**Kick-off: remote-controlled tracked air-blast sprayer**

Fruit growers want to spray without sitting in the mist. They need a radio-controlled tracked air-blast sprayer for narrow rows, with its operator standing up to 300 m away. We plan 300 a year.

**Spraying**
- 400 L tank
- At least 20 L/min at 35 bar
- A wetted strip 8 m wide
- Filler opening at least 200 mm across, with a lid that leaves no loose parts

**Travel**
- Electric, 48 V, 3 kW in all; 50 m/min on the level
- Full tank: 15-degree rows continuously, 20-degree ramps for a minute
- It must hold itself on those ramps with the power off
- If its main source of power fails, it must still drive 1 km home on the level
- Mean ground pressure under 30 kPa with a full tank; 120 mm clear under the belly

**Size**
- At most 1,050 mm wide for the gates, 2,000 mm long for the trailer and 1,300 mm high for the branches
- At most 500 kg empty

**Duty and surroundings**
- Four-hour shifts away from the mains; whatever it runs on may be topped up whenever the tank is filled
- Outdoors, in dust and spray chemicals, and hosed down daily
- Bumps double the static loads, and branches press on the front with up to 1 kN
- No finger may reach the fan or any drive
- Customers tow with 16 mm shackles

**Money and workshop**
Works cost should be near 7,500 EUR, and tooling for the whole machine may cost 40,000 EUR. We are a sheet-metal and welding firm with a small machine shop. We have no stamping press, and two fitters assemble each machine. Electrical faults must be repairable without lifting the tank off.

---

**What slope and soil ask for**

I add up about 449 kg empty, an estimate until the first machine is weighed; the design mass was set at 400 kg. I use the higher figure: 849 kg full.

- The sprocket moves the track 14 × 52 = 728 mm a turn, so its working radius is 116 mm.
- Standing on 20 degrees takes 849 × 9.81 × sin 20° × 0.116 / 2 = 165 N m a side.
- With about 15 N m for rolling, climbing takes 180 N m on 20 degrees and 140 N m on 15.

**1. An engine for the spray, a battery for the peaks**

Fan and pump need about 5.4 kW. Over four hours that is 22 kWh. Lead-acid blocks hold 2.16 kWh in 52 kg, so a battery-only machine would carry over 500 kg of them.

I use an 8 kW petrol engine with a 48 V generator on its crankshaft. The pump takes 45 L/min × 35 bar / 0.85 = 3.1 kW, the fan about 2.3 and the belts 0.3. About 2 kW of current remains. One 45 Ah pack gives the climbing peaks and the drive home. Lithium would be lighter, but the mass limit doesn't need it and it costs more.

**2. Tank in front, engine next to the fan**

With the engine in front, a fan shaft would have to run the tank's 900 mm length. Behind the tank, two short belts drive fan and pump. The full machine's centre of mass then lies about 630 mm behind the tank's front, midway between the cross members at 400 and 862.

**3. Track drives that hold, but don't pitch the machine over**

- Each side has a 1,500 W brushless motor and two spur stages, 6:1 and 5:1. One 30:1 stage with an 11-tooth module 2 pinion would need a 660 mm wheel.
- Output is 6.2 × 30 × 0.94 = 175 N m continuous and 440 peak. At 2,300 rpm the track runs 56 m/min.
- The 25 mm end of the 42CrMo4 output shaft sees 16 × 440,000 / (π × 25³) = 143 MPa of torsion at the peak, before bending by the track's pull and the keyway's notch effect, which have still to be worked out.
- A spring-applied 8 N m brake on each motor holds 240 N m at the sprocket. Both together brake with 4.1 kN. Going down 20 degrees full, the tail lifts at about 849 × 9.81 × cos 20° × 385 / 520 = 5.8 kN, so I fit no stronger brake.
- Two release screws behind plugs free each brake for towing. The tow eye has a 24 mm hole for the shackle.

**4. Tracks and the frame between them**

The tracks are 150 mm wide and bear over 1,066 mm from first roller to idler: 8,330 N / (2 × 0.150 × 1.066 m²) = 26 kPa. A 100 mm track would give 39.

The cross members are 50.8 × 3 mm square tube. With bumps, each upright brings 849 × 9.81 × 2 / 4 = 4.2 kN, 131 mm inside the track's middle, where the ground bears. That is 85 MPa at the 13 mm holes for the tray bolts, or up to 170 if twisted ground loads two corners only. The deck is 31.75 mm square tube; two outside sizes cover nearly the whole frame and keep buying simple.

**5. A folded tank with sloping shoulders**

A moulded plastic tank needs a large mould of its own, which would eat much of the tooling budget. I fold and weld 1.9 mm stainless 304 instead.

A plain 900 mm box would be about 40 mm lower, but would meet branches with a square edge and have a large flat lid plate. A 45-degree hip on all sides sheds branches and leaves a top about 620 mm square. The tank holds about 402 L to the brim. A baffle damps surge, and a rib stiffens the floor above the electrics.

The manway neck is 241 mm inside. Its lid hangs from a swinging arm. The knob opens in 2.5 turns, and with a plain bolt anyone could go on and unscrew it fully. So its thread runs right through, and a 3 mm pin across the end of its hinged bolt stops it after 3 turns.

**6. Air and spray**

A seven-blade fan draws air from the rear and sends it out through a 110 mm slot, past ten nozzles on a 345 mm radius. Each 1.0 mm tip passes about 2.6 L/min at 35 bar, so ten take 26. The rest of the pump's flow stirs the tank.

Wire rings at 11 mm pitch leave 8 mm between them in slot and inlet, but 9.5 beside the slot's two plates. A closed guard covers the belts.

**7. Electrics that come out like a drawer**

The box hangs under the tank's front by lips on the inner rails. With the tank empty, and the front rail and four screws out, it slides forward. Service loops let it come out 200 mm, where every rear plug can be reached from below. A box behind the tank would sit in engine heat.

The batteries lie on their sides, 120 mm high, on a tray between the tracks. Let down, the pack slides out under the rear cross member, which is 150 mm above the ground. Standing up, the 175 mm blocks wouldn't pass.

**How each family is made**

- Frame: S235 tube, sawn, drilled, welded in a jig and powder-coated. Bolts that pass right through a tube get welded sleeves.
- Tank: laser-cut, folded and TIG-welded 304, with notches so that it drains.
- Covers and fan casing: DC01 sheet, folded or rolled; round covers are spun on simple mandrels, the motor caps from 5052 aluminium.
- Gear cases: cast A356 with 1.5 degrees of draft and stock on milled faces.
- Rollers, idlers, sprockets: cast ductile iron, turned.
- Gear wheels: 16MnCr5, hobbed and case-hardened.
- Motor shells: 6063 extrusion, sawn and bored.
- Bought: engine, generator, pump, clutch, tracks, stators, rotors, brakes, bearings, controllers, battery, stop buttons, valves, nozzles.

**Leads and hoses**

- Motor leads run in the 82 mm between the motor caps, with one plug a motor.
- Spray hoses are rated 50 bar and bend no tighter than 65 mm.
- Long leads are tied to the rails, away from belts and exhaust.

**Assembly**

1. Weld and coat the chassis.
2. Build the gearmotors on the bench and bolt them to the track plates.
3. Fit the three rear rollers and the idler on each side. Work each track on with sprocket, first roller and carrier, then fit the outer plate.
4. Fit the fan unit, generator controller, engine, pump, belts and guard.
5. Lower the tank on to rubber pads; slide in the electrical box and bolt on the front rail.
6. Fit the lid and its knob, and press in the knob's pin. Fit the hoses, slide in the battery, fit the hood.

**Check against the brief**

- 400 L: met, 402 L, but only to the brim.
- 20 L/min at 35 bar: met by calculation on the level, 26. Uphill with a full tank the pump must suck the shut breather open. The float presses up with about 0.007 N on a 10 mm seat, which is 0.1 kPa. On 20 degrees the liquid also stands about 100 mm above that seat and adds 1.0 kPa, so it takes about 1.1 kPa of suction; to be tested.
- 8 m strip: to be tested.
- Filler: met. The opening is 241 mm, and the pin keeps the knob on its bolt, so the lid leaves no loose parts.
- 48 V, 3 kW: met, two 1,500 W motors.
- 50 m/min: met, 56.
- 15 degrees continuous: torque met, 140 of 175 N m. At full speed while spraying it takes more than the generator's 2 kW, so endurance is to be tested, and so is motor heating.
- 20 degrees for a minute: 180 N m is over the continuous rating and under the peak; motor heating to be tested.
- Holding on 20 degrees: met, 240 against 165 N m.
- 1 km home: about 0.3 kWh of 2.16, allowing 1 kW for turns and soft ground; to be tested.
- Ground pressure: met, mean 26 kPa. The front carries more, about 48.
- Belly clearance: met, 142 mm under the tray bolts.
- Size: met, 947 × 1,757 × 1,160 mm, over the shaft bolts, fan guard and the knob's bolt, with the lid shut.
- 500 kg: met on the 449 kg estimate.
- Four-hour shift: to be tested, with fuel top-ups.
- 300 m radio: the receiver is rated 1,000 m; to be tested among trees.
- Front push of 1 kN: met in the front rail, about 91 of S235's 235 MPa; its corner plates and the tank's wall are to be tested.
- Bumps: up to 170 MPa in the cross members, under S235's 235; fatigue at their welded sleeves has to be worked out, and the rest tested.
- 16 mm shackle: fits the 24 mm hole; the towing load is to be tested.
- Fingers: missed at the tracks, whose open sides let a finger reach the sprockets; these need covers that don't trap mud. The gap that such a cover may leave beside the moving band, and the mud's way out, have to be worked out and tried in wet soil. Missed too at the slot's rear edge: by ISO 13857 a 9.5 mm gap needs 80 mm to the blades, and there are about 70, so the rings must stand closer. The rest is to be tested with a probe.
- Dust, chemicals and hosing: to be tested.
- Electrical repair with the tank on: met, but the tank must be empty before the box slides out.
- Works cost and tooling: not costed, which must be done before release. Lead-acid cells, folded sheet and few tube sizes serve them.
- No stamping press: met, our sheet pieces are cut, folded, rolled or spun.
- Two fitters, 300 a year: not shown; the assembly hours have to be worked out.

Still open:
- The breather's float shuts from about 7 degrees nose up with a full tank, so until the level drops the tank takes in air only by the pump's suction. If that starves the pump, the tank needs a second breather at its front.
- Steep climbs while spraying draw on the battery. The uphill speed that the generator alone sustains has to be worked out.

Not accepted:
- The isolator on the front as the only stop on the machine itself, besides the radio. Someone caught at the side or rear can't reach it, so each rear corner has a stop button, 450 mm above the ground, that cuts engine and tracks. Both buttons lie in one 12 V loop, which feeds the contactor's coil and the engine's run relay. Either one stops the engine and lets the track brakes close, and the machine then waits for a new start by radio.

Still to be drawn before release, as the model that follows doesn't have them: the sprocket covers and the closer slot rings.

design.py (build123d, millimetres) builds the pieces and their assembly, and ends with product, the parts list, where each made piece names the folder of its shop programs. Its other words: bodies: what moves as one, the first standing still; joins: how the copies of a body hold; joints: a tree, each at 0 in the pose drawn; stops: copies that meet at the end of a range; couples: gears, screws, belts and cables; rolls: how it runs on the floor; cables: drawn only; order: each copy with the way it comes from, and how far; show: about six seconds of the product at work; along: threaded on before the wire is fixed; carries: the load of its use; yearly: how many are made in a year; spec: the ratings, loads, sizes and flows of such a product; drives: what moves each axis; tools: tool points with their payload; tolerances: datums, sizes and fits that matter, by piece. Part 1 of 5:

FILE: design.py
"""Remote-controlled tracked air-blast sprayer, 400 L.

x to the right, y to the rear from the tank's front face, z up from the ground."""

import functools
from math import acos, atan2, cos, degrees, hypot, pi, radians, sin, sqrt, tan

from build123d import *


# ---------------------------------------------------------------- stock
# Laser-cut edges are broken 0.2 to 0.5 in the flat: small pieces are tumbled, large ones brushed on both sides. They are drawn square
sheet_thin, sheet_light, sheet_mid, sheet_stiff, sheet_heavy = 1.21, 1.52, 1.9, 2.66, 3.04
plate_light, plate, plate_heavy, plate_thick = 4.76, 6.35, 7.94, 12.7
clearance = {3: 3.4, 4: 4.5, 5: 5.5, 6: 6.6, 8: 9, 10: 11, 12: 13, 14: 15}
coarse = {3: 0.5, 4: 0.7, 5: 0.8, 6: 1, 8: 1.25, 10: 1.5, 12: 1.75, 14: 2, 16: 2}
lock_washers, lock_t = {6: (10.8, 6.5), 8: (16.6, 8.7), 10: (21, 10.7)}, 2  # DIN 25201 wedge lock pairs
g34, g34_pitch, g14, g14_pitch = 26.44, 1.814, 13.16, 1.337  # ISO 228 G3/4 and G1/4

# ---------------------------------------------------------------- chassis
rail, rail_wall, rail_corner = 31.75, 2, 3
deck_w, deck_front, deck_z = 903, -1.5, 372
deck_rear = 1430
deck_top, rail_z = deck_z + rail, deck_z + rail / 2
rail_play = 0.6  # the front rail unbolts, so that the electrical box slides out
deck_mid = (deck_front + rail_play + deck_rear) / 2
long_rail_len = deck_rear - deck_front - rail_play - 2 * rail
end_rail_len = deck_w - 8
side_rail_x, inner_rail_x = (deck_w - rail) / 2, 248
cross, cross_wall, cross_corner, cross_z = 50.8, 3, 5, 176
sleeve_tube = {6: (9.525, 1.5), 8: (12.7, 2), 10: (14.287, 1.8)}  # diameter and wall for each bolt through a rail
cross_y = (400, 862)
strut_angle, post_top = 35, 925
weep_d, weep_z = 5, 8  # drains the foot of each upright tube that is open at its top
engine_deck_t, engine_deck_y = 3.42, (905, 1412)
bed_y, bed_h, bed_bend = (1058, 1217), 60, 6  # the channel under the engine's feet
tow_reach, tow_h, tow_hole, tow_t = 50, 44, 24, 9.53
engine_deck_top = deck_top + engine_deck_t
corner_bolt_x, corner_h, corner_top_w, corner_bend = 388, 113, 37, 4
stout_wall, stout_corner, strap_x, strap_w = 3, 4, (182, 400), 20  # outriggers and tail beams; the straps over the front outriggers

# ---------------------------------------------------------------- tracks and running gear
track_x, track_w, band_t, lug_h = 379, 150, 14, 14
track_pitch, track_links, track_phase = 52, 60, 8
window_w, window_len, horn_gap, horn_w, horn_h = 20, 26, 26, 7, 18
channel_w, channel_h = 24, 3  # between the two rows of lugs
ridge_x, ridge_h = (44, 74.5), 3  # over each link, on the band's inner edges
sipe_x, sipe_w, sipe_h = range(21, 62, 10), 0.8, 1  # fine grooves along the top of each lug
lug_outline = [(74.5, -24), (55, -24), (30, -5), (12.5, -5), (12.5, 13), (29, 13), (30, 22), (46, 22), (48, 5), (58, -5), (74.5, -5)]
sprocket_y, sprocket_z, sprocket_teeth, sprocket_r, sprocket_tip, sprocket_t = 130, 224, 14, 110, 120, 16
cord_h = sprocket_teeth * track_pitch / (2 * pi) - sprocket_r
wheel_w, wheel_rim, wheel_web, wheel_hub_d, wheel_hub_w = 24, 9, 9, 64, 49
wheel_bearing_z, wheel_seal_w = (5, 19), 5  # each 6204 from the wheel's middle, and the lip seal outside it
roller_r, idler_r = 68, 110
roller_w, roller_rim, roller_hub_w, roller_groove = 75, 6, 58, horn_gap + 2 * horn_w + 3
roller_y, roller_z = [245 + 240 * k for k in range(4)], band_t + lug_h + roller_r
carrier_y, carrier_z = 560, 258
idler_y, idler_z, idler_travel = 1311, band_t + lug_h + idler_r, (-30, 10)
wheel_gap, spacer_t = 60, 9.53  # a wheel on its bushes, and the spacer on each side of it
frame_in, frame_out = track_x - wheel_gap / 2 - spacer_t, track_x + wheel_gap / 2 + spacer_t
frame_outline = [(62, 168), (62, 296), (200, 296), (300, 216), (480, 216), (532, 286), (588, 286), (640, 216), (1180, 216),
                 (idler_y + 40, 190), (idler_y + 40, 102), (1180, 66), (roller_y[0] - 30, 66)]
frame_windows = [(628, 150, 130, 60), (745, 168, 60, 44), (248, 205, 56, 56)]  # y, z, length, height
fork_reach, fork_h, bridge_t, tension_block_y = 125, 50, 9.53, idler_y - 189.5
tenon_h, tenon_z, tail_beam_end = 14, 48, 1310
spanner_window = (1088, 76, 60)  # y, length, height: at the tension screw's head and lock nut
axle_d, axle_collar_d, axle_bore, axle_len, axle_out, spacer_flats = 19.98, 25, 12.5, 130, 64, 27
unit_h, unit_bolts, unit_hole, unit_flange, unit_ring_z = 35.65, 99, 16, 14, 1  # UCFL205 flange bearing unit, for M14 bolts

# ---------------------------------------------------------------- gearmotor: z outward from the case's split, x to the rear
split_x, case_r, case_wall, case_draft, gasket_t = 227, 65, 5.5, 1.5, 0.5
flange_r, flange_h, collar_end = 67, 5, 62  # the rim on each side of the split, and the collar at the neck's root
low_gear = dict(module=2, pinion=11, wheel=55, shift=0.4)
high_gear = dict(module=1.25, pinion=13, wheel=78, shift=0.25)
backlash = 0.1
lay_x = low_gear["module"] * (low_gear["pinion"] + low_gear["wheel"]) / 2
motor_x = lay_x + high_gear["module"] * (high_gear["pinion"] + high_gear["wheel"]) / 2
low_ratio, high_ratio = low_gear["wheel"] / low_gear["pinion"], high_gear["wheel"] / high_gear["pinion"]
inner_floor, outer_floor, inner_depth, outer_depth = -30, 24, -33, 33
motor_face, cover_face, cone_end, neck_r, lay_boss_end = -47, -67, 56, 44, 43
neck_face = frame_in - plate - split_x
tail_bearing_z, motor_bearing_z, end_float, wave_h = -45, -57, 0.3, 0.8
neck_spigot_d, neck_spigot_h, motor_spigot_h = 52, 3, 10
neck_bearing_z, neck_seal_z, motor_seal_z = 78, 99, -42
boss_d, boss_r, boss_in, boss_out = 13, 70, -21, 17
cover_bolt_r, neck_bolt_r, tie_r, brake_screw_r, hall_screw_r, lead_r = 34.5, 36, 57.2, 29, 26, 46
stator_d, shrink_fit, stator_stop_d, stator_dimple = 104, 0.08, 101, 2.5
shell_len, shell_bore, shell_root_r, shell_r, shell_fins = 87, stator_d - shrink_fit, 54.5, 62, 28
shell_end = motor_face - shell_len
shield_r, shield_t, shield_spigot_h, tie_seat, brake_len, brake_d = 64.5, 15, 3, 10.5, 35.5, 80
stack_z, stack_len, rotor_d = -121, 54, 60
press = 0.04  # interference of a gear or rotor on its ground seat
k5, n7 = 0.01, 0.02  # on a bearing's shaft, and off the bore of an outer ring that is pressed in
spigot_play = 0.16
slip = 0.03  # play of a keyed hub, off the shaft
hub_z = (116, frame_out + plate + unit_ring_z - split_x)
shaft_end = frame_out + plate + unit_h - split_x
# Turned pieces as rows of (diameter, from, to)
output_rows = [(20 + k5, tail_bearing_z, inner_floor), (26, inner_floor, -6), (32 + press, -6, 20), (36, 20, neck_bearing_z), (30 + k5, neck_bearing_z, hub_z[0]), (25 - slip, hub_z[0], shaft_end - 1)]
lay_rows = [(17 + k5, -42, -28.5), (18 + press, -28.5, -8), (27, -8, 22), (18.4, 22, outer_floor), (17 + k5, outer_floor, 36)]
rotor_rows = [(15 - slip, -174, -146), (17 + k5, -146, shell_end), (22, shell_end, stack_z), (24 + press, stack_z, stack_z + stack_len), (27, stack_z + stack_len, motor_bearing_z), (20 + k5, motor_bearing_z, -33), (14, -33, -21.5), (19.1, -21.5, -7.5)]
seal_lead = (1.3, 2.2)  # DIN 3760 lead-in on the rotor shaft; both pinions are topped, so that their tips don't harden through, and the small one passes the seal's lip
high_wheel_rows, low_wheel_z = [(34, -28.5, -21), (99.3, -21, -8)], (-6, 20)
wheel_key, sprocket_key, lay_key, brake_key = (10, 8, 22, 7, 32), (8, 7, 70, 152.5, 25), (6, 6, 16, -18.5, 18), (5, 5, 16, -162, 15)
end_tap_depth, end_washer_d = 26, 34

# ---------------------------------------------------------------- tank and manway
tank_w, tank_h, hip, tank_t, tank_bend = 900, 402, 140, sheet_mid, 3
pad_t = 10
tank_y, tank_z = tank_w / 2, deck_top + pad_t
tank_top = tank_z + tank_h + hip + tank_t
keel_w, keel_len, baffle_y, baffle_h, baffle_flange, foot_x = 90, 50, 170, 360, 40, 310
rib_y, rib_h, rib_flange = 200, 60, 25  # stiffens the floor over the electrical box
socket_d, socket_len, socket_spigot, socket_bore, socket_thread = 40, 28, 32, 25, 16
outlet_port, return_port, level_port = (130, 442), (300, 625), (40, 480)  # x, z on the rear wall
sump_at, sump_r, sump_floor = (outlet_port[0], 775), 63.5, 352
pipe_d, pipe_wall, pipe_bend, pickup_gap = 28.575, 2, 43, 10  # the pipes in the tank
jet_y, jet_z, jet_drop_y, jet_d, check_len = 570, 450, 790, 8, 50
drain_x, drain_y, drain_knee_y, elbow_drop = 50, 1400, 1000, 26  # the drain valve hangs under the rear rail
drain_z = sump_floor - tank_t - socket_len - elbow_drop
vent_y = 235  # behind the neck
vent_ball_d, vent_room_d, vent_bar_top = 14, 18, -11  # the breather's float, its chamber and the bar that it rests on
# The manway's sizes count from the middle of the tank's top.
neck_d, neck_h, neck_t = 246, 83, sheet_stiff
seal_t, seal_squeeze, lid_r, dome_h, skirt_h = 5, 1.6, 137, 19, 12
lid_crown = neck_h + seal_t - seal_squeeze + dome_h
arm_pivot, lid_pivot, swing_pivot = (157, 121), (0, 138), (-152, 63)
fork_x, fork_z, fork_w, fork_slot = (-167, -133), (121, 150), 20, 10.5
bracket_z, eye_w, pivot_hole, arm_open, swing_open = (50, 71), 14, 8.3, 107, 103
arm_t, bracket_t, lid_play = plate_heavy, 9.53, 0.3

# ---------------------------------------------------------------- electrical box and battery
box_w, box_y, box_z, box_lip, box_bend = 420, (85, 350), 307, 18, 2
box_mid, box_floor = sum(box_y) / 2, box_z + sheet_light
box_bolts = [(s * inner_rail_x, y) for s in (-1, 1) for y in (115, 320)]
box_gasket_t, box_spacer_t = 3, sheet_mid  # the spacers leave the foam 37% squeezed
isolator_at, isolator_w, meter_at, meter_size = (154, 345), 66, (81, 349), (58, 30)
meter_slit = 0.5  # between the meter's bezel and the tips of its snap arms
# What stands on the box's floor: x, y, length, width, height.
box_units = {"Motor controller": [(-98, 257, 150, 80, 48), (98, 257, 150, 80, 48)], "Converter": [(-18, 138, 74, 60, 32)], "Contactor": [(66, 170, 76, 50, 40)],
             "Fuse holder": [(160, 195, 70, 24, 18)], "Receiver": [(-175, 324, 50, 28, 15)], "Earth bar": [(85, 207, 70, 14, 14)]}
board_at, board_size, board_t, board_inset, standoff_h = (-135, 152), (130, 100), 1.6, 5, 8
# The plugs stand in one row on the box's rear wall, 26 apart for the fingers, and low enough to be pulled under the cross rail: x and thread.
sockets, socket_z = {"antenna": (-190, 16), "harness": (-142.5, 16), "charger": (-95, 16), "left": (-35.5, 40), "right": (35.5, 40), "charge": (106.5, 40), "battery": (178, 40)}, 343
power_d, phase_d, signal_d = 9, 7, 5  # 25 and 10 mm2 single cores; the signal leads
lead_x, pole_x, loop_y, loop_z = 18, 8, (570, 680), (399, 343, 287)  # the motor leads, a plug's poles and the service loops
box_pad_size, box_pad_t, box_pad_x = (26, 185), 8, 246
battery_size, battery_y, battery_gap = (224, 120, 175), 625, 26  # four 6-EVF-45 blocks on their sides, back to back
shunt_span, shunt_w, shunt_t = 45, 20, 2  # the battery sensor, from the minus post to the minus lead
sensor_plug_at, sensor_lead_x = (-55, -20, -2), (140, -41)  # its plug's end, and its lead over the pack and at the charger
tray_top, tray_w, tray_lip, tray_bolt_x = cross_z - cross / 2, 516, 40, 180
charger_at, charger_size, inlet_at = (-125, 960), (180, 90, 60), (-60, 335)  # under the engine deck, and its inlet under the rear rail
junction_at, junction_size, deck_holes = (55, 1085), (60, 60, 34), {"harness": (62, 985), "antenna": (195, 950)}
generator_leads = [(x, 1290) for x in (-130, -110, -90)]

# ---------------------------------------------------------------- power unit
mount_t, crank_h = plate_thick, 133
engine_at = (-110, 1241, engine_deck_top + mount_t + crank_h)  # the crank at the take-off face
engine_feet = [(s * 98, y) for s in (-1, 1) for y in (-154, -51)]
generator_len, generator_bolt, register_d, register_h, generator_rotor_z = 85, 71, 110, 4, (13, 72)
pump_h = 123
pump_at = (170, 1300, engine_deck_top + pump_h)
pump_feet = [(s * 40, y) for s in (-1, 1) for y in (-128, -22)]
pump_head_x, pump_cock_x, pump_cock_y = 175, 232, (-110, -30)
pump_belt_y, fan_belt_y, pump_ribs = 1354.5, 1382, (-7.95, 7.95)  # the pump's belt has two ribs
engine_pulley_y = (1333, 1394)
belt_guard_x, belt_guard_y, belt_guard_z = (-262, 295), 1333, (415, 781)
sill_x, sill_top = (-190, 238), 470
belt_guard_bolts = [(x + s * 16, belt_guard_y + 21) for x, s in zip(belt_guard_x, (-1, 1))]
pump_drive_d, clutch_d, fan_drive_d, fan_pulley_d, fan_pulley_w = 90, 224, 108, 175, 25  # outside diameters
belt_w, belt_h, belt_band, groove_depth, groove_angle = 13, 8, 2, 11, 36  # A-section V-belt
pulley_key = (8, 7, 20)
suction_hose, return_hose, spray_hose = (19, 26), (13, 19), (8.5, 15)  # bore, outside
barb_len, filter_y, filter_hole = 22, 1022, 70
spray_barb, ferrule_d, ferrule_len, swivel_len, hose_end_len = 18, 18.5, 15, 16, 20

# ---------------------------------------------------------------- fan unit
fan_z, outlet_r, outlet_t = 668, 430, 2.28
slot_w, ring_r, ring_foot, drum_d, drum_len, inlet_d = 110, 388, 385, 508, 180, 560
slot_y = deck_rear + outlet_t
ring_y = slot_y + slot_w
drum_y = ring_y + sheet_mid
guard_y, guard_bolt_r = drum_y + drum_len + sheet_heavy, 269
post_rods = [(s * inner_rail_x, z - fan_z) for s in (-1, 1) for z in (450, 900)]  # x, z from the fan's axis
free_rods = [(-370, -25), (370, -25), (0, 370)]
rod_d, rod_tap = 15.875, 20
cone_h, cone_r, cone_bolt_r = 130, 200, 186
fan_rail_z, fan_prop_len = fan_z + cone_bolt_r * sin(radians(45)), 100
nose_y = slot_y + cone_h + sheet_light
fan_hub_rows, fan_ring_d, fan_ring_len, fan_tip_r = [(50, 0, 27), (42, 27, 39)], 200, 76, 249
blades, blade_flat, blade_pitch, blade_camber, blade_lead = 7, 41, 18, 12, (54, 31)  # three flats; the leading edge's place
guard_pitch, guard_wire = 11, 3
fan_shaft_y = (deck_rear - unit_h - fan_pulley_w + 1, nose_y + unit_h + fan_hub_rows[-1][2] - 1)
nozzle_r, nozzle_first, nozzle_step, nozzles_a_side, tee_h, tee_half = 345, 12, 23, 5, 24, 16
nozzle_angles = [nozzle_first + nozzle_step * k for k in range(nozzles_a_side)]
feed_drop, valve_inlet = 80, 35
stop_spots, stop_block_len = [(s * 406, 450 - fan_z) for s in (-1, 1)], 52  # the stop buttons' x, z from the fan's axis
hood_y, hood_foot, hood_bolt_y = (906, 1422), 375, (960, 1340)
air_baffle_x, air_baffle_y, air_hole, air_slots_at = 10, 942, 170, (-150, 860)
antenna_at, fuel_cap_at = deck_holes["antenna"], (-10, -150)


# ================================================================ features that many pieces share
CUT = Mode.SUBTRACT
UP = (Align.CENTER, Align.CENTER, Align.MIN)


def polar(r, angle, x=0.0):
    return x + r * cos(radians(angle)), r * sin(radians(angle))


def rod(d, a, b, mode=Mode.ADD):
    """A round bar, or a hole, from a to b."""
    way = Vector(b) - Vector(a)
    with Locations(Plane(a, z_dir=way)):
        Cylinder(d / 2, way.length, align=UP, mode=mode)


def rounds(d, spots, z0, z1, mode=Mode.ADD):
    """Bosses or holes along z."""
    with Locations(*[(x, y, min(z0, z1)) for x, y in spots]):
        Cylinder(d / 2, abs(z1 - z0), align=UP, mode=mode)


def block(xs, ys, zs, r=0.0, along=None, mode=Mode.ADD):
    """A block between limits; its edges along one axis, or all of them, are rounded."""
    box = Solid.make_box(xs[1] - xs[0], ys[1] - ys[0], zs[1] - zs[0], Plane((xs[0], ys[0], zs[0])))
    add(box.fillet(r, box.edges().filter_by(along) if along else box.edges()) if r else box, mode=mode)


def hexagon(across, a, b, mode=Mode.ADD):
    way = Vector(b) - Vector(a)
    with BuildSketch(Plane(a, z_dir=way)) as s:
        RegularPolygon(across / 2, 6, major_radius=False)
    extrude(s.sketch, way.length, dir=way, mode=mode)


def outline(points, plane=Plane.XY):
    return plane * Face(Wire.make_polygon([Vector(*p) for p in points]))


def revolved(points, mode=Mode.ADD):
    """Revolves a half section of (radius, z) about z."""
    revolve(outline(points, Plane.XZ), Axis.Z, mode=mode)


def stepped(rows, edge=0.5, bore=False):
    """The profile of rows of (diameter, from, to), with every outer corner chamfered."""
    out, points = -1 if bore else 1, []
    for k, (d, z0, z1) in enumerate(rows):
        for z, other, way in ((z0, k - 1, 1), (z1, k + 1, -1)):
            step = out * (d - rows[other][0]) / 2 if 0 <= other < len(rows) else 2 * edge
            c = edge if step > 1.5 * edge else 0
            points += [(d / 2 - out * c, z), (d / 2, z + way * c)][::way] if c else [(d / 2, z)]
    return points


def turned(outside, inside=None):
    revolved(outside + (inside[::-1] if inside else [(0, outside[-1][1]), (0, outside[0][1])]))


def blind_thread(d, spots, face, depth):
    """Tapped holes from a face, with the tap drill's run-out; depth has the sign of their way along z."""
    way, core = depth / abs(depth), (d - coarse[d]) / 2
    floor = depth + way * 2 * coarse[d]
    hole = Solid.revolve(outline([(0, 0), (d / 2, 0), (d / 2, depth), (core, depth), (core, floor), (0, floor + way * core * tan(radians(20)))], Plane.XZ), 360, Axis.Z)
    add([Pos(x, y, face) * hole for x, y in spots], mode=CUT)


def key_seat(width, height, length, middle, d):
    """DIN 6885 keyway in a shaft along z, on its +x side."""
    with BuildSketch(Plane((key_floor(height, d), 0, middle), x_dir=(0, 0, 1), z_dir=(1, 0, 0))) as s:
        SlotOverall(length, width)
    extrude(s.sketch, height, dir=(1, 0, 0), mode=CUT)


def key_floor(height, d):
    return d / 2 - {5: 3, 6: 3.5, 7: 4, 8: 5}[height]


def key_roof(height, d):
    return key_floor(height, d) + height + 0.3


def hub_keyway(width, height, d, z0, z1):
    block((0, key_roof(height, d)), (-width / 2, width / 2), (z0, z1), mode=CUT)


def bends(points, radii):
    """Start, middle and end of the arc that rounds each inner point of a polyline."""
    for a, b, c, r in zip(points, points[1:], points[2:], radii):
        u, v = (b - a).normalized(), (c - b).normalized()
        half = radians(u.get_angle(v)) / 2
        yield b - u * r * tan(half), b + (v - u).normalized() * r * (1 / cos(half) - 1), b + v * r * tan(half)


def rounded_line(points, radii):
    points = [Vector(*p) for p in points]
    edges, here = [], points[0]
    for a, m, b in bends(points, radii):
        edges += [Edge.make_line(here, a), Edge.make_three_point_arc(a, m, b)]
        here = b
    return edges + [Edge.make_line(here, points[-1])]


def sheet_faces(points, t, radii):
    """Both faces of a folded sheet in section: one runs through the points, the metal lies to their left; radii are inside."""
    points = [Vector(*p) for p in points]
    radii = radii if isinstance(radii, list) else [radii] * len(points)
    ways = [(b - a).normalized() for a, b in zip(points, points[1:])]
    lefts = [Vector(-w.Y, w.X) for w in ways]
    back = [p + (m + n) * t / (1 + m.dot(n)) for p, m, n in zip(points, lefts[:1] + lefts, lefts + lefts[-1:])]
    left_turn = [u.cross(v).Z > 0 for u, v in zip(ways, ways[1:])]
    return (rounded_line(points, [r + t * k for r, k in zip(radii, left_turn)]),
            rounded_line(back, [r + t * (not k) for r, k in zip(radii, left_turn)]))


def folded(points, t, radii, plane):
    front, back = sheet_faces(points, t, radii)
    return plane * Face(Wire([*front, *back, Edge.make_line(front[0] @ 0, back[0] @ 0), Edge.make_line(front[-1] @ 1, back[-1] @ 1)]))


def loop(wheels, out=0.0):
    """A band drawn taut round wheels of (u, v, radius), listed clockwise: straights and arcs, each with its radius (0 on a straight)."""
    heads = [atan2(b[1] - a[1], b[0] - a[0]) + acos((a[2] - b[2]) / hypot(b[0] - a[0], b[1] - a[1])) for a, b in zip(wheels, wheels[1:] + wheels[:1])]
    rim = lambda w, a: Vector(w[0] + (w[2] + out) * cos(a), w[1] + (w[2] + out) * sin(a))
    parts = []
    for k, w in enumerate(wheels):
        come, go = heads[k - 1], heads[k]
        parts.append((Edge.make_three_point_arc(rim(w, come), rim(w, come - (come - go) % (2 * pi) / 2), rim(w, go)), w[2] + out))
        parts.append((Edge.make_line(rim(w, go), rim(wheels[(k + 1) % len(wheels)], go)), 0))
    return parts


def loop_face(wheels, out, plane):
    return plane * Face(Wire([edge for edge, _ in loop(wheels, out)]))


def gear_outline(module, teeth, shift):
    """Involute spur gear, 20 degrees, with a tooth on +x."""
    pitch, angle = module * teeth / 2, radians(20)
    base, tip, root = pitch * cos(angle), pitch + module * (1 + shift), pitch - module * (1.25 - shift)
    involute = lambda r: tan(acos(base / r)) - acos(base / r)
    half = lambda r: degrees((pi / 2 + 2 * shift * tan(angle) - backlash / module) / teeth + involute(pitch) - involute(max(r, base)))
    foot = root + 0.3 * module
    radii = [foot + (tip - foot) * k / 4 for k in range(5)]
    heel, step, edges = half(foot) + degrees(0.24 * module / root), 360 / teeth, []
    for k in range(teeth):
        at = lambda r, a: Vector(*polar(r, k * step + a))
        flank = lambda s: [at(root, s * heel), at(root + 0.09 * module, s * (0.3 * heel + 0.7 * half(foot)))] + [at(r, s * half(r)) for r in radii]
        edges += [Edge.make_spline(flank(-1)), Edge.make_three_point_arc(at(tip, -half(tip)), at(tip, 0), at(tip, half(tip))),
                  Edge.make_spline(flank(1)[::-1]), Edge.make_three_point_arc(at(root, heel), at(root, step / 2), at(root, step - heel))]
    return Face(Wire(edges))


def cut_teeth(module, teeth, shift, z0, z1):
    blank = Face(Wire.make_circle(module * (teeth / 2 + 1 + shift) + 0.5), [gear_outline(module, teeth, shift).outer_wire()])
    extrude(Pos(0, 0, z0) * blank, z1 - z0, dir=(0, 0, 1), mode=CUT)


def flat_ring(outside, inside, t, holes=(), hole_d=0.0):
    with BuildPart() as p:
        with BuildSketch():
            Circle(outside / 2)
            if inside:
                Circle(inside / 2, mode=CUT)
            if holes:
                with Locations(*holes):
                    Circle(hole_d / 2, mode=CUT)
        extrude(amount=t)
    return p.part


def flat_bar(length, width, t, corner=2.0, holes=(), hole_d=0.0):
    with BuildPart() as p:
        with BuildSketch():
            RectangleRounded(length, width, corner)
            if holes:
                with Locations(*holes):
                    Circle(hole_d / 2, mode=CUT)
        extrude(amount=t)
    return p.part


# ================================================================ standard parts
hex_sizes = {5: (8, 3.5, 4.7), 6: (10, 4, 5.2), 8: (13, 5.3, 6.8), 10: (16, 6.4, 8.4), 12: (18, 7.5, 10.8), 14: (21, 8.8, 12.8), 16: (24, 10, 14.8)}  # flats, head, nut
bearing_sizes = {6006: (30, 55, 13), 6203: (17, 40, 12), 6204: (20, 47, 14), 6304: (20, 52, 15), "NJ203": (17, 40, 12)}


def shank(d, length):
    revolved([(0, 0), (d / 2, 0), (d / 2, 0.6 - length), (d / 2 - 0.6, -length), (0, -length)])


def hex_head(across, height):
    hexagon(across, (0, 0, 0), (0, 0, height))
    c = 0.062 * across
    revolved([(0, 0), (across / 2, 0), (0.58 * across, c), (0.58 * across, height - c), (across / 2, height), (0, height)], Mode.INTERSECT)


@functools.cache
def make_bolt(d, length):
    with BuildPart() as p:
        hex_head(*hex_sizes[d][:2])
        shank(d, length)
    return p.part


@functools.cache
def make_nut(d, nylon=False):
    across, _, height = hex_sizes[d]
    with BuildPart() as p:
        hex_head(across, height)
        if nylon:
            revolved([(0, height), (0.47 * across, height), (0.4 * across, height + 0.3 * d), (0, height + 0.3 * d)])
        rounds(d, [(0, 0)], 0, 2 * height, CUT)
    return p.part


@functools.cache
def make_cap_screw(d, length):
    head, key = {5: (8.5, 4), 6: (10, 5)}[d]
    with BuildPart() as p:
        revolved([(0, 0), (head / 2, 0), (head / 2, 0.9 * d), (head / 2 - 0.1 * d, d), (0, d)])
        hexagon(key, (0, 0, 0.45 * d), (0, 0, d), CUT)
        shank(d, length)
    return p.part


@functools.cache
def make_button_screw(d, length):
    head, height, key = {3: (5.7, 1.65, 2), 4: (7.6, 2.2, 2.5), 6: (10.5, 3.3, 4)}[d]
    with BuildPart() as p:
        revolved([(0, 0), (head / 2, 0), (head / 2, 0.15 * height), (0.42 * head, 0.6 * height), (0.24 * head, height), (0, height)])
        hexagon(key, (0, 0, 0.35 * height), (0, 0, height), CUT)
        shank(d, length)
    return p.part


washer_sizes = {10: (20, 10.5, 2), 14: (28, 15, 2.5)}


def make_washer(d):
    return flat_ring(*washer_sizes[d])


def make_lock_washer(d):
    return flat_ring(*lock_washers[d], lock_t)


clinch_sizes = {4: (7.9, 2, 5.4), 6: (11, 4, 8.7)}  # body, height, shank


def make_clinch_nut(d):
    body, height, neck = clinch_sizes[d]
    with BuildPart() as p:
        turned([(neck / 2, -0.9), (neck / 2, 0), (body / 2, 0), (body / 2, height)], [(d / 2, -0.9), (d / 2, height)])
    return p.part


@functools.cache
def make_bearing_ring(number, inner):
    bore, outside, width = bearing_sizes[number]
    parting = bore + 0.32 * (outside - bore)
    with BuildPart() as p:
        rows = (parting, bore) if inner else (outside, parting + 0.2)
        turned(stepped([(rows[0], 0, width)], 0.3), stepped([(rows[1], 0, width)], 0.3, True))
    return p.part


def make_lip_seal(bore, outside, width=7):
    with BuildPart() as p:
        revolved([(bore / 2, 0), (outside / 2, 0), (outside / 2, width), (outside / 2 - 1.5, width), (outside / 2 - 1.5, 1.5), (bore / 2 + 2, 1.5), (bore / 2 + 2, width - 2), (bore / 2, width - 2)])
    return p.part


def make_key(width, height, length):
    """DIN 6885 A: along z, its underside on x = 0."""
    with BuildPart() as p:
        with BuildSketch(Plane((0, 0, 0), x_dir=(0, 0, 1), z_dir=(1, 0, 0))):
            SlotOverall(length, width)
        extrude(amount=height)
    return p.part


def make_dowel(d, length):
    with BuildPart() as p:
        turned(stepped([(d, 0, length)], d / 10))
    return p.part


def make_stud(d, length):
    with BuildPart() as p:
        shank(d, length)
    return p.part


def make_set_screw():
    with BuildPart() as p:
        shank(5, 12)
        hexagon(2.5, (0, 0, -3), (0, 0, 0), CUT)
    return p.part


def make_o_ring(bore, cord):
    with BuildPart() as p:
        Torus((bore + cord) / 2, cord / 2)
    return p.part


rivet_nut_d, rivet_nut_len = 9, 14


def make_rivet_nut():
    """Flush head; the bulge that setting raises behind the wall is left off"""
    with BuildPart() as p:
        turned([(rivet_nut_d / 2, -rivet_nut_len), (rivet_nut_d / 2, 0)], [(3, -rivet_nut_len), (3, -6), (3.6, -6), (3.6, 0)])
    return p.part


def make_unit_housing():
    """UCFL205, its bolts along y."""
    ears = [(0, s * unit_bolts / 2) for s in (-1, 1)]
    with BuildPart() as p:
        extrude(loop_face([(0, 0, 34), (*ears[1], 15), (0, 0, 34), (*ears[0], 15)], 0, Plane.XY), unit_flange, dir=(0, 0, 1))
        revolved([(0, unit_flange), (34, unit_flange), (32, 25), (28, 27), (0, 27)])
        rounds(34.2, [(0, 0)], 0, 27, CUT)
        rounds(54, [(0, 0)], 0, 4, CUT)
        rounds(unit_hole, ears, 0, unit_flange, CUT)
    return p.part


def make_unit_ring():
    with BuildPart() as p:
        turned(stepped([(34, unit_ring_z, unit_h)]), stepped([(25, unit_ring_z, unit_h)], 0.5, True))
    return p.part


def make_grommet(cable, wall):
    """Its groove lies from z = 0 to the wall's thickness, in a hole 3 wider than the cable."""
    r = cable / 2
    with BuildPart() as p:
        revolved([(r, -1.5), (r + 3, -1.5), (r + 3, 0), (r + 1.5, 0), (r + 1.5, wall), (r + 3, wall), (r + 3, wall + 1.5), (r, wall + 1.5)])
    return p.part


blank_hole = 11


def make_cap_plug():
    """Blind grommet; its groove lies from z = 0 to the cap's thickness."""
    r, wall = blank_hole / 2, sheet_light
    with BuildPart() as p:
        revolved([(0, -1.5), (r + 1, -1.5), (r + 1, 0), (r, 0), (r, wall), (r + 3, wall), (r + 2, wall + 1.5), (0, wall + 1.5)])
    return p.part


plug_len, socket_depth = {16: 25, 40: 50}, 8


def make_bulkhead_plug(d):
    """Socket of thread d and mated plug in one"""
    r, length = d / 2, plug_len[d]
    with BuildPart() as p:
        hexagon(d + 3, (0, 0, 0), (0, 0, 3.5))
        revolved([(0, -socket_depth), (r, -socket_depth), (r, 0), (r - 0.4, 3.5), (r - 0.4, 5.5), (r + 2.6, 5.5), (r + 2.6, length - 6), (r - 0.4, length), (0, length)])
    return p.part


def make_lock_nut(d, across, height):
    with BuildPart() as p:
        hex_head(across, height)
        rounds(d, [(0, 0)], 0, height, CUT)
    return p.part


# ================================================================ chassis
# Square tubes lie along x about their middle: side, wall, corner radius, length, and holes of (x, axis, diameter); "+Y" goes through that wall only.
small, stout, large = (rail, rail_wall, rail_corner), (rail, stout_wall, stout_corner), (cross, cross_wall, cross_corner)
post_len = post_top - deck_top
sleeve_hole = {6: 9.8, 8: 13, 10: 14.5}
tubes = {
    "Front rail": (*small, end_rail_len, [(s * corner_bolt_x, "Y", sleeve_hole[10]) for s in (-1, 1)]),
    "Rear rail": (*small, end_rail_len, [(s * 120, "Y", sleeve_hole[8]) for s in (-1, 1)]),
    "Side rail": (*small, long_rail_len, [(y - deck_mid, "+Y", rivet_nut_d) for y in hood_bolt_y]),
    "Inner rail": (*small, long_rail_len, [(y - deck_mid, "Z", sleeve_hole[6]) for x, y in box_bolts if x > 0]),
    "Cross rail": (*small, 2 * inner_rail_x - rail, [(0, "Y", 5)]),
    "Outrigger": (*stout, side_rail_x - inner_rail_x - rail, [(0, "Y", 5)]),
    "Upright": (*small, deck_z - cross_z - cross / 2, [(0, "Y", 5)]),
    "Fan post": (*small, post_len, [(fan_z + z - deck_top - post_len / 2, "Y", sleeve_hole[8]) for x, z in post_rods if x > 0] + [(weep_z - post_len / 2, "Z", weep_d)]),
    "Fan rail": (*small, 2 * inner_rail_x - rail, [(0, "Y", 5)] + [(s * (fan_rail_z - fan_z), "Y", sleeve_hole[6]) for s in (-1, 1)]),
    "Fan prop": (*small, fan_prop_len, [(fan_z - cone_bolt_r - deck_top - fan_prop_len / 2, "Y", sleeve_hole[6]), (weep_z - fan_prop_len / 2, "Z", weep_d)]),
    "Tail beam": (*stout, tail_beam_end - cross_y[1] - cross / 2, [(0, "Z", 5)]),
    "Cross member": (*large, 2 * (frame_out - plate_thick), [(s * tray_bolt_x, "Z", sleeve_hole[8]) for s in (-1, 1)]),
    "Strut": (*small, (deck_z - cross_z) / sin(radians(strut_angle)), [(0, "Z", 5)]),
}
strut_mitres = (strut_angle, strut_angle - 90)


def square_tube(side, wall, corner, length, holes, mitres=(0, 0)):
    a, b = (tan(radians(m)) * side / 2 for m in mitres)
    with BuildPart() as p:
        with BuildSketch(Plane.YZ):
            RectangleRounded(side, side, corner)
            RectangleRounded(side - 2 * wall, side - 2 * wall, corner - wall, mode=CUT)
        extrude(amount=length / 2 + max(abs(a), abs(b)), both=True)
        if a or b:
            cut = [(-length / 2 - 2 * a, -side), (length / 2 - 2 * b, -side), (length / 2 + 2 * b, side), (2 * a - length / 2, side)]
            extrude(outline(cut), side, both=True, mode=Mode.INTERSECT)
        for x, axis, d in holes:
            way = Vector(0, 0, side) if axis == "Z" else Vector(0, side, 0)
            rod(d, Vector(x, 0, 0) - way * (axis != "+Y"), Vector(x, 0, 0) + way, CUT)
    return p.part


def make_front_rail():
    return square_tube(*tubes["Front rail"])


def make_rear_rail():
    return square_tube(*tubes["Rear rail"])


def make_side_rail():
    return square_tube(*tubes["Side rail"])


def make_inner_rail():
    return square_tube(*tubes["Inner rail"])


def make_cross_rail():
    return square_tube(*tubes["Cross rail"])


def make_outrigger():
    return square_tube(*tubes["Outrigger"])


def make_upright():
    return square_tube(*tubes["Upright"])


def make_fan_post():
    return square_tube(*tubes["Fan post"])


def make_fan_rail():
    """With the prop, it ties the air cone and so the fan's bearings to the frame."""
    return square_tube(*tubes["Fan rail"])


def make_fan_prop():
    return square_tube(*tubes["Fan prop"])


def make_tail_beam():
    """Welded along the inner plate; it takes the idler's side load in a skid turn to the rear cross member."""
    return square_tube(*tubes["Tail beam"])


def make_tie_strap():
    """Carries the tension over the butt welds of a front outrigger into the cross rail."""
    return flat_bar(strap_x[1] - strap_x[0], strap_w, plate_light, 8)


def make_cross_member():
    return square_tube(*tubes["Cross member"])


def make_strut():
    return square_tube(*tubes["Strut"], strut_mitres)


sleeves = {"Small sleeve": (6, rail), "Rail sleeve": (8, rail), "Corner sleeve": (10, rail), "Member sleeve": (8, cross)}  # bolt, length


def sleeve(bolt, length):
    """Keeps a bolt from crushing its tube; its welds are dressed flush."""
    d, wall = sleeve_tube[bolt]
    return flat_ring(d, d - 2 * wall, length)


def make_small_sleeve():
    return sleeve(*sleeves["Small sleeve"])


def make_rail_sleeve():
    return sleeve(*sleeves["Rail sleeve"])


def make_corner_sleeve():
    return sleeve(*sleeves["Corner sleeve"])


def make_member_sleeve():
    return sleeve(*sleeves["Member sleeve"])


def make_member_cap():
    """Shuts a cross member and takes the outer plate's M12 bolt."""
    return flat_bar(cross - 3, cross - 3, plate_thick, 3, [(0, 0)], 12)


engine_bolts = [(engine_at[0] + x, engine_at[1] + y) for x, y in engine_feet]
pump_bolts = [(pump_at[0] + x, pump_at[1] + y) for x, y in pump_feet]
foot_bolts = [(s * foot_x, tank_w + 28) for s in (-1, 1)]


def ears(x, y, length):
    """The two fixing screws of a bought unit."""
    return [(x + s * (length / 2 - 9), y) for s in (-1, 1)]


def belt_slots(front):
    """They let engine and pump slide to tension the belts; y counts from the front."""
    with BuildSketch() as s:
        with Locations(*[(x + 3, y - front) for x, y in engine_bolts]):
            SlotCenterToCenter(30, clearance[10])
        with Locations(*[(x - 4, y - front) for x, y in pump_bolts]):
            SlotCenterToCenter(24, clearance[8])
    return s.sketch


junction_screws, charger_screws = ears(*junction_at, junction_size[0]), ears(*charger_at, charger_size[0])


def make_engine_deck():
    """Welded on the bed and on the rails; the fan's posts and prop stand in its rear notches. Its origin is the middle of its front edge."""
    front, rear = engine_deck_y
    local, slots = lambda spots: [(x, y - front) for x, y in spots], belt_slots(front)
    with BuildPart() as p:
        with BuildSketch():
            RectangleRounded(deck_w - 14, rear - front, 6, align=(Align.CENTER, Align.MIN))
            add(slots, mode=CUT)
            with Locations((0, deck_rear - rail / 2 - front)), GridLocations(inner_rail_x, 1, 3, 1):
                RectangleRounded(rail + 12, rail + 12, 5, mode=CUT)
            for d, spots in ((clearance[10], foot_bolts), (clearance[6], belt_guard_bolts), (power_d + 3, [*deck_holes.values(), *generator_leads]), (clearance[4], junction_screws + charger_screws),
                             (filter_hole, [(outlet_port[0], filter_y)])):
                with Locations(*local(spots)):
                    Circle(d / 2, mode=CUT)
        extrude(amount=engine_deck_t)
    return p.part


def make_engine_bed():
    """A channel between the inner rails, under all four of the engine's feet. It puts the engine's lowest mode at 74 Hz, above its 60, and the stress from its shake under 30 MPa.
    Its origin is the middle of its top."""
    side, middle = (bed_y[1] - bed_y[0]) / 2, sum(bed_y) / 2
    slots = belt_slots(middle)
    with BuildPart() as p:
        extrude(folded([(side, -bed_h), (side, 0), (-side, 0), (-side, -bed_h)], plate_light, bed_bend, Plane.YZ), inner_rail_x - rail / 2, both=True)
        extrude(slots, plate_light, dir=(0, 0, -1), mode=CUT)
        rounds(12, [(x, y - middle) for x, y in junction_screws], -plate_light, 0, CUT)
    return p.part


def eye_bar(reach, height, hole, t):
    """A flat bar along -x, with a round end about the hole at its origin."""
    with BuildPart() as p:
        with BuildSketch():
            Rectangle(reach, height, align=(Align.MAX, Align.CENTER))
            Circle(height / 2)
            Circle(hole / 2, mode=CUT)
        extrude(amount=t)
    return p.part


def make_tow_eye():
    """Welded on the rear cross member; it takes a 16 mm shackle."""
    return eye_bar(tow_reach, tow_h, tow_hole, tow_t)


def corner_plate(side):
    """Its origin is the deck's front corner, underside; side is +1 on the right."""
    t, eye = sheet_heavy, deck_w / 2 - corner_bolt_x
    reach = eye + rail / 2
    with BuildPart() as p:
        extrude(folded([(0, reach), (0, 0), (-side * reach, 0)][::side], t, corner_bend, Plane.XY), corner_h, dir=(0, 0, 1))
        for plane in (Plane((0, 0, 0), x_dir=(-side, 0, 0), z_dir=(0, side, 0)), Plane.YZ):
            wing = [(10, corner_h), (corner_top_w - t, corner_h), (reach - 0.5, rail), (reach - 0.5, 0), (10, 0)]
            edges = rounded_line(wing, [6, 15, 15])
            waste = [(10, 0), (10, -5), (reach + 5, -5), (reach + 5, corner_h + 5), (10, corner_h + 5), (10, corner_h)]
            extrude(plane * Face(Wire(edges + list(Wire.make_polygon([Vector(*w) for w in waste], close=False).edges()))), t + 1, both=True, mode=CUT)
        rod(clearance[10], (-side * eye, -t, rail / 2), (-side * eye, 0, rail / 2), CUT)
    return p.part


def make_right_corner_plate():
    return corner_plate(1)


def make_left_corner_plate():
    return corner_plate(-1)


pad_size, cross_pad_size = (rail - 2, 440), (110, rail - 2)


def make_tank_pad():
    return flat_bar(*pad_size, pad_t)


def make_cross_pad():
    return flat_bar(*cross_pad_size, pad_t)


# ================================================================ running gear
axles = [(y, roller_z) for y in roller_y] + [(carrier_y, carrier_z)]
neck_bolts = [polar(neck_bolt_r, a) for a in (-120, -60, 0, 60, 120)]
# The bolts' friction holds the reaction torque, and four dowels back it at the peak. Their holes in the plate leave room for both pieces' positions, so any gearmotor fits any frame.
neck_dowels, neck_dowel_depth, neck_dowel_hole = [polar(neck_bolt_r, a) for a in (-90, -30, 30, 90)], 14, 8.1


def side_plate_outline():
    """A track's side plate, with its origin on the sprocket's axis and x to the rear."""
    with BuildSketch() as s:
        with Locations((-sprocket_y, -sprocket_z)):
            Polygon(*frame_outline[::-1], align=None)
        fillet(s.vertices(), 22)
        with Locations(*[(y - sprocket_y, z - sprocket_z) for y, z in axles]):
            Circle(clearance[12] / 2, mode=CUT)
        with Locations((idler_y - sprocket_y + sum(idler_travel) / 2, idler_z - sprocket_z)):
            SlotOverall(idler_travel[1] - idler_travel[0] + 12, clearance[12], mode=CUT)
        with Locations((tension_block_y + plate_thick / 2 - sprocket_y, idler_z - sprocket_z)), GridLocations(1, 2 * tenon_z, 1, 2):
            Rectangle(plate_thick + 0.6, tenon_h + 0.6, mode=CUT)
        for y, z, length, height in frame_windows:
            with Locations((y - sprocket_y, z - sprocket_z)):
                RectangleRounded(length, height, 18, mode=CUT)
    return s.sketch


cross_spots = [(y - sprocket_y, cross_z - sprocket_z) for y in cross_y]

def make_inner_plate():
    """The gearmotor's shaft comes in through the open slot at the front."""
    shape = side_plate_outline()
    with BuildPart() as p:
        with BuildSketch():
            add(shape)
            Circle(neck_spigot_d / 2 + 0.2, mode=CUT)
            Rectangle(100, 33, align=(Align.MAX, Align.CENTER), mode=CUT)
            with Locations(*neck_bolts):
                Circle(8.4 / 2, mode=CUT)
            with Locations(*neck_dowels):
                Circle(neck_dowel_hole / 2, mode=CUT)
            with Locations(*cross_spots):
                RectangleRounded(cross + 0.4, cross + 0.4, cross_corner, mode=CUT)
        extrude(amount=plate)
    return p.part


def make_outer_plate():
    shape = side_plate_outline()
    with BuildPart() as p:
        with BuildSketch():
            add(shape)
            Circle(27, mode=CUT)
            with Locations(*cross_spots):
                Circle(clearance[12] / 2, mode=CUT)
            with GridLocations(1, unit_bolts, 1, 2):
                Circle(clearance[14] / 2, mode=CUT)
            with Locations((spanner_window[0] - sprocket_y, idler_z - sprocket_z)):
                RectangleRounded(*spanner_window[1:], 8, mode=CUT)
        extrude(amount=plate)
    return p.part


def make_tension_block():
    """Its tenons stand in both side plates, above and below the spanner window; the thread lies in the middle of the track."""
    with BuildPart() as p:
        with BuildSketch():
            Rectangle(frame_out - frame_in, 2 * tenon_z + tenon_h)
            with GridLocations(1, 2 * tenon_z, 1, 2):
                Rectangle(frame_out - frame_in + 2 * plate, tenon_h)
            Circle(16 / 2, mode=CUT)
        extrude(amount=plate_thick)
    return p.part


def make_fork_leg():
    return eye_bar(fork_reach, fork_h - 10, clearance[12], plate_light)


def make_fork_bridge():
    return flat_bar(wheel_gap - 1, fork_h, bridge_t)


def wheel_bore(hub_w):
    shoulder = wheel_bearing_z[0]
    return [(47 - n7, -hub_w / 2, -shoulder), (41, -shoulder, shoulder), (47 - n7, shoulder, hub_w / 2)]


def mirrored(half):
    return [(x, -z) for x, z in half[::-1]] + half


def idler_section(stock=0.0):
    """Half of the section, from the tread to the hub's face; stock is left on the faces that are turned."""
    r, rim, hub, web = idler_r, wheel_w / 2 + stock, wheel_hub_w / 2 + stock, wheel_web / 2
    return [(r + stock, rim), (r - wheel_rim + stock / 10, rim), (r - wheel_rim - 0.7, web + 3), (r - wheel_rim - 4, web),
            (wheel_hub_d / 2 + 5, web), (wheel_hub_d / 2 + 1, web + 4), (wheel_hub_d / 2 - stock / 14, hub)]


def make_idler():
    """Runs between the track's horns."""
    with BuildPart() as p:
        turned(mirrored([(idler_r, wheel_w / 2 - 1), (idler_r - 1, wheel_w / 2)] + idler_section()[1:]), stepped(wheel_bore(wheel_hub_w), 0.5, True))
    return p.part


# Half of a roller's section: the groove from the waist outward, flared to lead the horns in, and the dish from the rim inward.
roller_groove_line = [(wheel_hub_d / 2, roller_groove / 2 - 4), (wheel_hub_d / 2 + 4, roller_groove / 2), (roller_r - 8, roller_groove / 2), (roller_r, roller_groove / 2 + 1)]
roller_dish_line = [(roller_r - roller_rim, roller_w / 2), (roller_r - roller_rim - 0.7, roller_hub_w / 2 + 3), (roller_r - roller_rim - 4, roller_hub_w / 2)]


def make_roller():
    """Straddles the horns and the sprocket's windows; its two treads run on the unbroken band."""
    tread = [(roller_r, roller_w / 2 - 1), (roller_r - 1, roller_w / 2)]
    with BuildPart() as p:
        turned(mirrored(roller_groove_line + tread + roller_dish_line), stepped(wheel_bore(roller_hub_w), 0.5, True))
    return p.part


roller_bush_rows = [(axle_d, 0, wheel_bearing_z[1]), (axle_collar_d, wheel_bearing_z[1], wheel_gap / 2)]
idler_bush_rows = [roller_bush_rows[0], (axle_collar_d, wheel_bearing_z[1], wheel_gap / 2 - plate_light)]


def axle_bush(rows):
    """Two of these meet in a wheel; the axle clamps them between the side plates, and the seals run on their collars."""
    with BuildPart() as p:
        turned(stepped(rows), stepped([(axle_bore, 0, rows[-1][2])], 0.5, True))
    return p.part


def make_roller_bush():
    return axle_bush(roller_bush_rows)


def make_axle_spacer():
    """Tapped. The inner one locks the axle to the inner plate, and the outer one keeps the wheel on while the outer plate is off."""
    with BuildPart() as p:
        hexagon(spacer_flats, (0, 0, 0), (0, 0, spacer_t))
        rounds(12, [(0, 0)], 0, spacer_t, CUT)
    return p.part


def make_idler_bush():
    return axle_bush(idler_bush_rows)


sprocket_hub = tuple(split_x + z - track_x for z in hub_z)


def sprocket_outline(z):
    """The teeth at z from the parting, less their draft."""
    less, step, edges = abs(z) * tan(radians(2)), 360 / sprocket_teeth, []
    foot, crest = degrees((10.5 - less) / sprocket_r), degrees((6 - less) / sprocket_tip)
    for k in range(sprocket_teeth):
        at = lambda r, a: Vector(*polar(r - less, k * step + a), z)
        tooth = [at(sprocket_r, -foot), at(sprocket_tip, -crest), at(sprocket_tip, crest), at(sprocket_r, foot)]
        edges += [*map(Edge.make_line, tooth, tooth[1:]), Edge.make_three_point_arc(tooth[-1], at(sprocket_r, step / 2), at(sprocket_r, step - foot))]
    return Face(Wire(edges))


def sprocket_casting(stock=0.0):
    t = sprocket_t / 2
    with BuildPart() as p:
        loft([sprocket_outline(z) for z in (-t, 0, t)], ruled=True)
        for end in sprocket_hub:
            way = end / abs(end)
            revolved([(0, 0), (30, 0), (30, way * t), (25.5, way * (t + 4.5)), (24 - stock / 20, end + way * stock), (0, end + way * stock)])
        window = Solid.revolve(outline([(0, -t), (21, -t), (20, 0), (21, t), (0, t)], Plane.XZ), 360, Axis.Z)
        add([Pos(*polar(66, 60 * k + 30)) * window for k in range(6)], mode=CUT)
    return p.part


def make_sprocket():
    casting = sprocket_casting()
    with BuildPart() as p:
        add(casting)
        bore = stepped([(25, *sprocket_hub)], 0.5, True)
        revolved([(0, sprocket_hub[0]), *bore, (0, sprocket_hub[1])], CUT)
        hub_keyway(*sprocket_key[:2], 25, *sprocket_hub)
    return p.part


def make_end_washer():
    return flat_ring(end_washer_d, clearance[10], sheet_heavy)


def make_shaft_cap():
    """Clamps bearing ring and sprocket on the output shaft."""
    return flat_ring(end_washer_d, clearance[10], plate_light)


track_wheels = [(0, 0, sprocket_r), (carrier_y - sprocket_y, carrier_z - sprocket_z, roller_r),
                (idler_y - sprocket_y, idler_z - sprocket_z, idler_r), (roller_y[0] - sprocket_y, roller_z - sprocket_z, roller_r)]


def track_stations(shift):
    """A plane at each pitch, on the band's inner face, with z outward; and the band's radius there."""
    parts = loop(track_wheels, cord_h)
    total, first = sum(edge.length for edge, _ in parts), parts[0][0] @ 0
    start = (atan2(first.Y, first.X) % (2 * pi) - radians(180 - track_phase)) * parts[0][1]
    for k in range(track_links):
        s = (start + (k + shift) * total / track_links) % total
        for edge, r in parts:
            if s <= edge.length:
                p, t = edge @ (s / edge.length), edge % (s / edge.length)
                out = Vector(0, -t.Y, t.X)
                yield Plane(Vector(0, p.X, p.Y) - out * cord_h, x_dir=(1, 0, 0), z_dir=out), r
                break
            s -= edge.length


def make_track():
    """Rubber track 150 x 52 x 60 on steel links and cords; its origin is on the sprocket's axis."""
    root = 4
    with BuildPart() as lug:
        extrude(outline([(x, -s) for x, s in lug_outline], Plane.XY.offset(band_t - root)), lug_h + root, dir=(0, 0, 1))
        chamfer(lug.edges().group_by(Axis.Z)[-1], 2.5)
        with Locations(*[(x, 0, band_t + lug_h) for x in sipe_x]):
            Box(sipe_w, track_pitch, 2 * sipe_h, mode=CUT)
    with BuildPart() as horn:
        extrude(outline([(-10, 3), (-5, -horn_h), (5, -horn_h), (10, 3)], Plane.YZ.offset(horn_gap / 2)), horn_w, dir=(1, 0, 0))
    with BuildPart() as ridge:
        extrude(outline([(-16, 3), (-7, -ridge_h), (7, -ridge_h), (16, 3)], Plane.YZ.offset(ridge_x[0])), ridge_x[1] - ridge_x[0], dir=(1, 0, 0))
    lugs, horns, ridges = ([s.part, s.part.mirror(Plane.YZ)] for s in (lug, horn, ridge))
    window = Solid.make_box(window_w, window_len, band_t + 6, Plane((-window_w / 2, -window_len / 2, -4)))
    with BuildPart() as p:
        extrude(loop_face(track_wheels, band_t, Plane.YZ), track_w / 2, both=True)
        extrude(loop_face(track_wheels, band_t + 1, Plane.YZ) - loop_face(track_wheels, band_t - channel_h, Plane.YZ), channel_w / 2, both=True, mode=CUT)
        extrude(loop_face(track_wheels, 0, Plane.YZ), track_w / 2, both=True, mode=CUT)
        add([plane.location * window for plane, _ in track_stations(0)], mode=CUT, clean=False)
        add([plane.offset(-lug_outline[0][1] ** 2 / (2 * (r + band_t + lug_h - cord_h)) if r else 0).location * shape for plane, r in track_stations(0.5) for shape in lugs]
            + [plane.location * shape for plane, _ in track_stations(0.5) for shape in horns + ridges], clean=False)
    return p.part


# ================================================================ gearmotor
case_screws = [polar(boss_r, a) for a in (120, 180, 240)] + [(lay_x, s * boss_r) for s in (-1, 1)] + [polar(boss_r, a, motor_x) for a in (-45, 45)]
case_dowels, case_dowel_hole = [(motor_x - 10, s * boss_r) for s in (-1, 1)], 6.03  # pressed into the inner case; the outer case slips over them
cover_bolts = [polar(cover_bolt_r, 60 * k) for k in range(6)]
tie_spots = [polar(tie_r, 45 + 90 * k) for k in range(4)]
brake_spots = [polar(brake_screw_r, 60 + 120 * k) for k in range(3)]
hall_spots = [(0, s * hall_screw_r) for s in (-1, 1)]
lean = tan(radians(case_draft))
# Machined seats: x, diameter, from the mouth to the floor.
inner_seats = [(0, 52 - n7, inner_floor, tail_bearing_z), (0, 44, tail_bearing_z, -51), (lay_x, 40, inner_floor, -42), (lay_x, 32, -42, -43.5)]
motor_seats = [(motor_x, 47, motor_face - motor_spigot_h, motor_seal_z - 1), (motor_x, 35, motor_seal_z - 1, motor_seal_z + 7), (motor_x, 28, motor_seal_z + 7, inner_floor)]
outer_seats = [(0, 55, neck_bearing_z - 4, neck_bearing_z + 13 + end_float), (lay_x, 40, outer_floor, 36 + end_float), (lay_x, 32, 36 + end_float, 37.5)]
neck_seats = [(0, 47, neck_face + neck_spigot_h, neck_bearing_z + 13 + end_float)]
cover_pocket = (50, -50)
dowel_depth, tie_tap, neck_tap = 9, 13, 19


def oval(x0, x1, sections, mode=Mode.ADD):
    """A drafted body with round ends about x0 and x1, through sections of (radius, z)."""
    loft([loop_face([(x0, 0, r), (x1, 0, r)], 0, Plane.XY.offset(z)) for r, z in sections], ruled=True, mode=mode)


def cone(x, y, sections, mode=Mode.ADD):
    add(Pos(x, y) * Solid.revolve(outline([(0, sections[0][1]), *sections, (0, sections[-1][1])], Plane.XZ), 360, Axis.Z), mode=mode)


def drafted(r, z, way=-1):
    return r + way * abs(z) * lean, z


def case_bosses(face, end):
    """Lugs that run square into the wall."""
    for x, y in case_screws + case_dowels:
        spine = min(max(x, 0), motor_x)
        root = (spine + (x - spine) * 0.88, y * 0.88)
        loft([loop_face([(x, y, r), (*root, r)], 0, Plane.XY.offset(z)) for r, z in ((boss_d / 2, face), (boss_d / 2 - abs(end - face) * lean, end))], ruled=True)


room_r = case_r - case_wall


def inner_room(stock=0.0):
    with BuildPart() as p:
        oval(0, motor_x, [(room_r + stock * lean, stock), drafted(room_r, inner_floor + 2.5), (room_r - 3.2, inner_floor)])
    return p.part
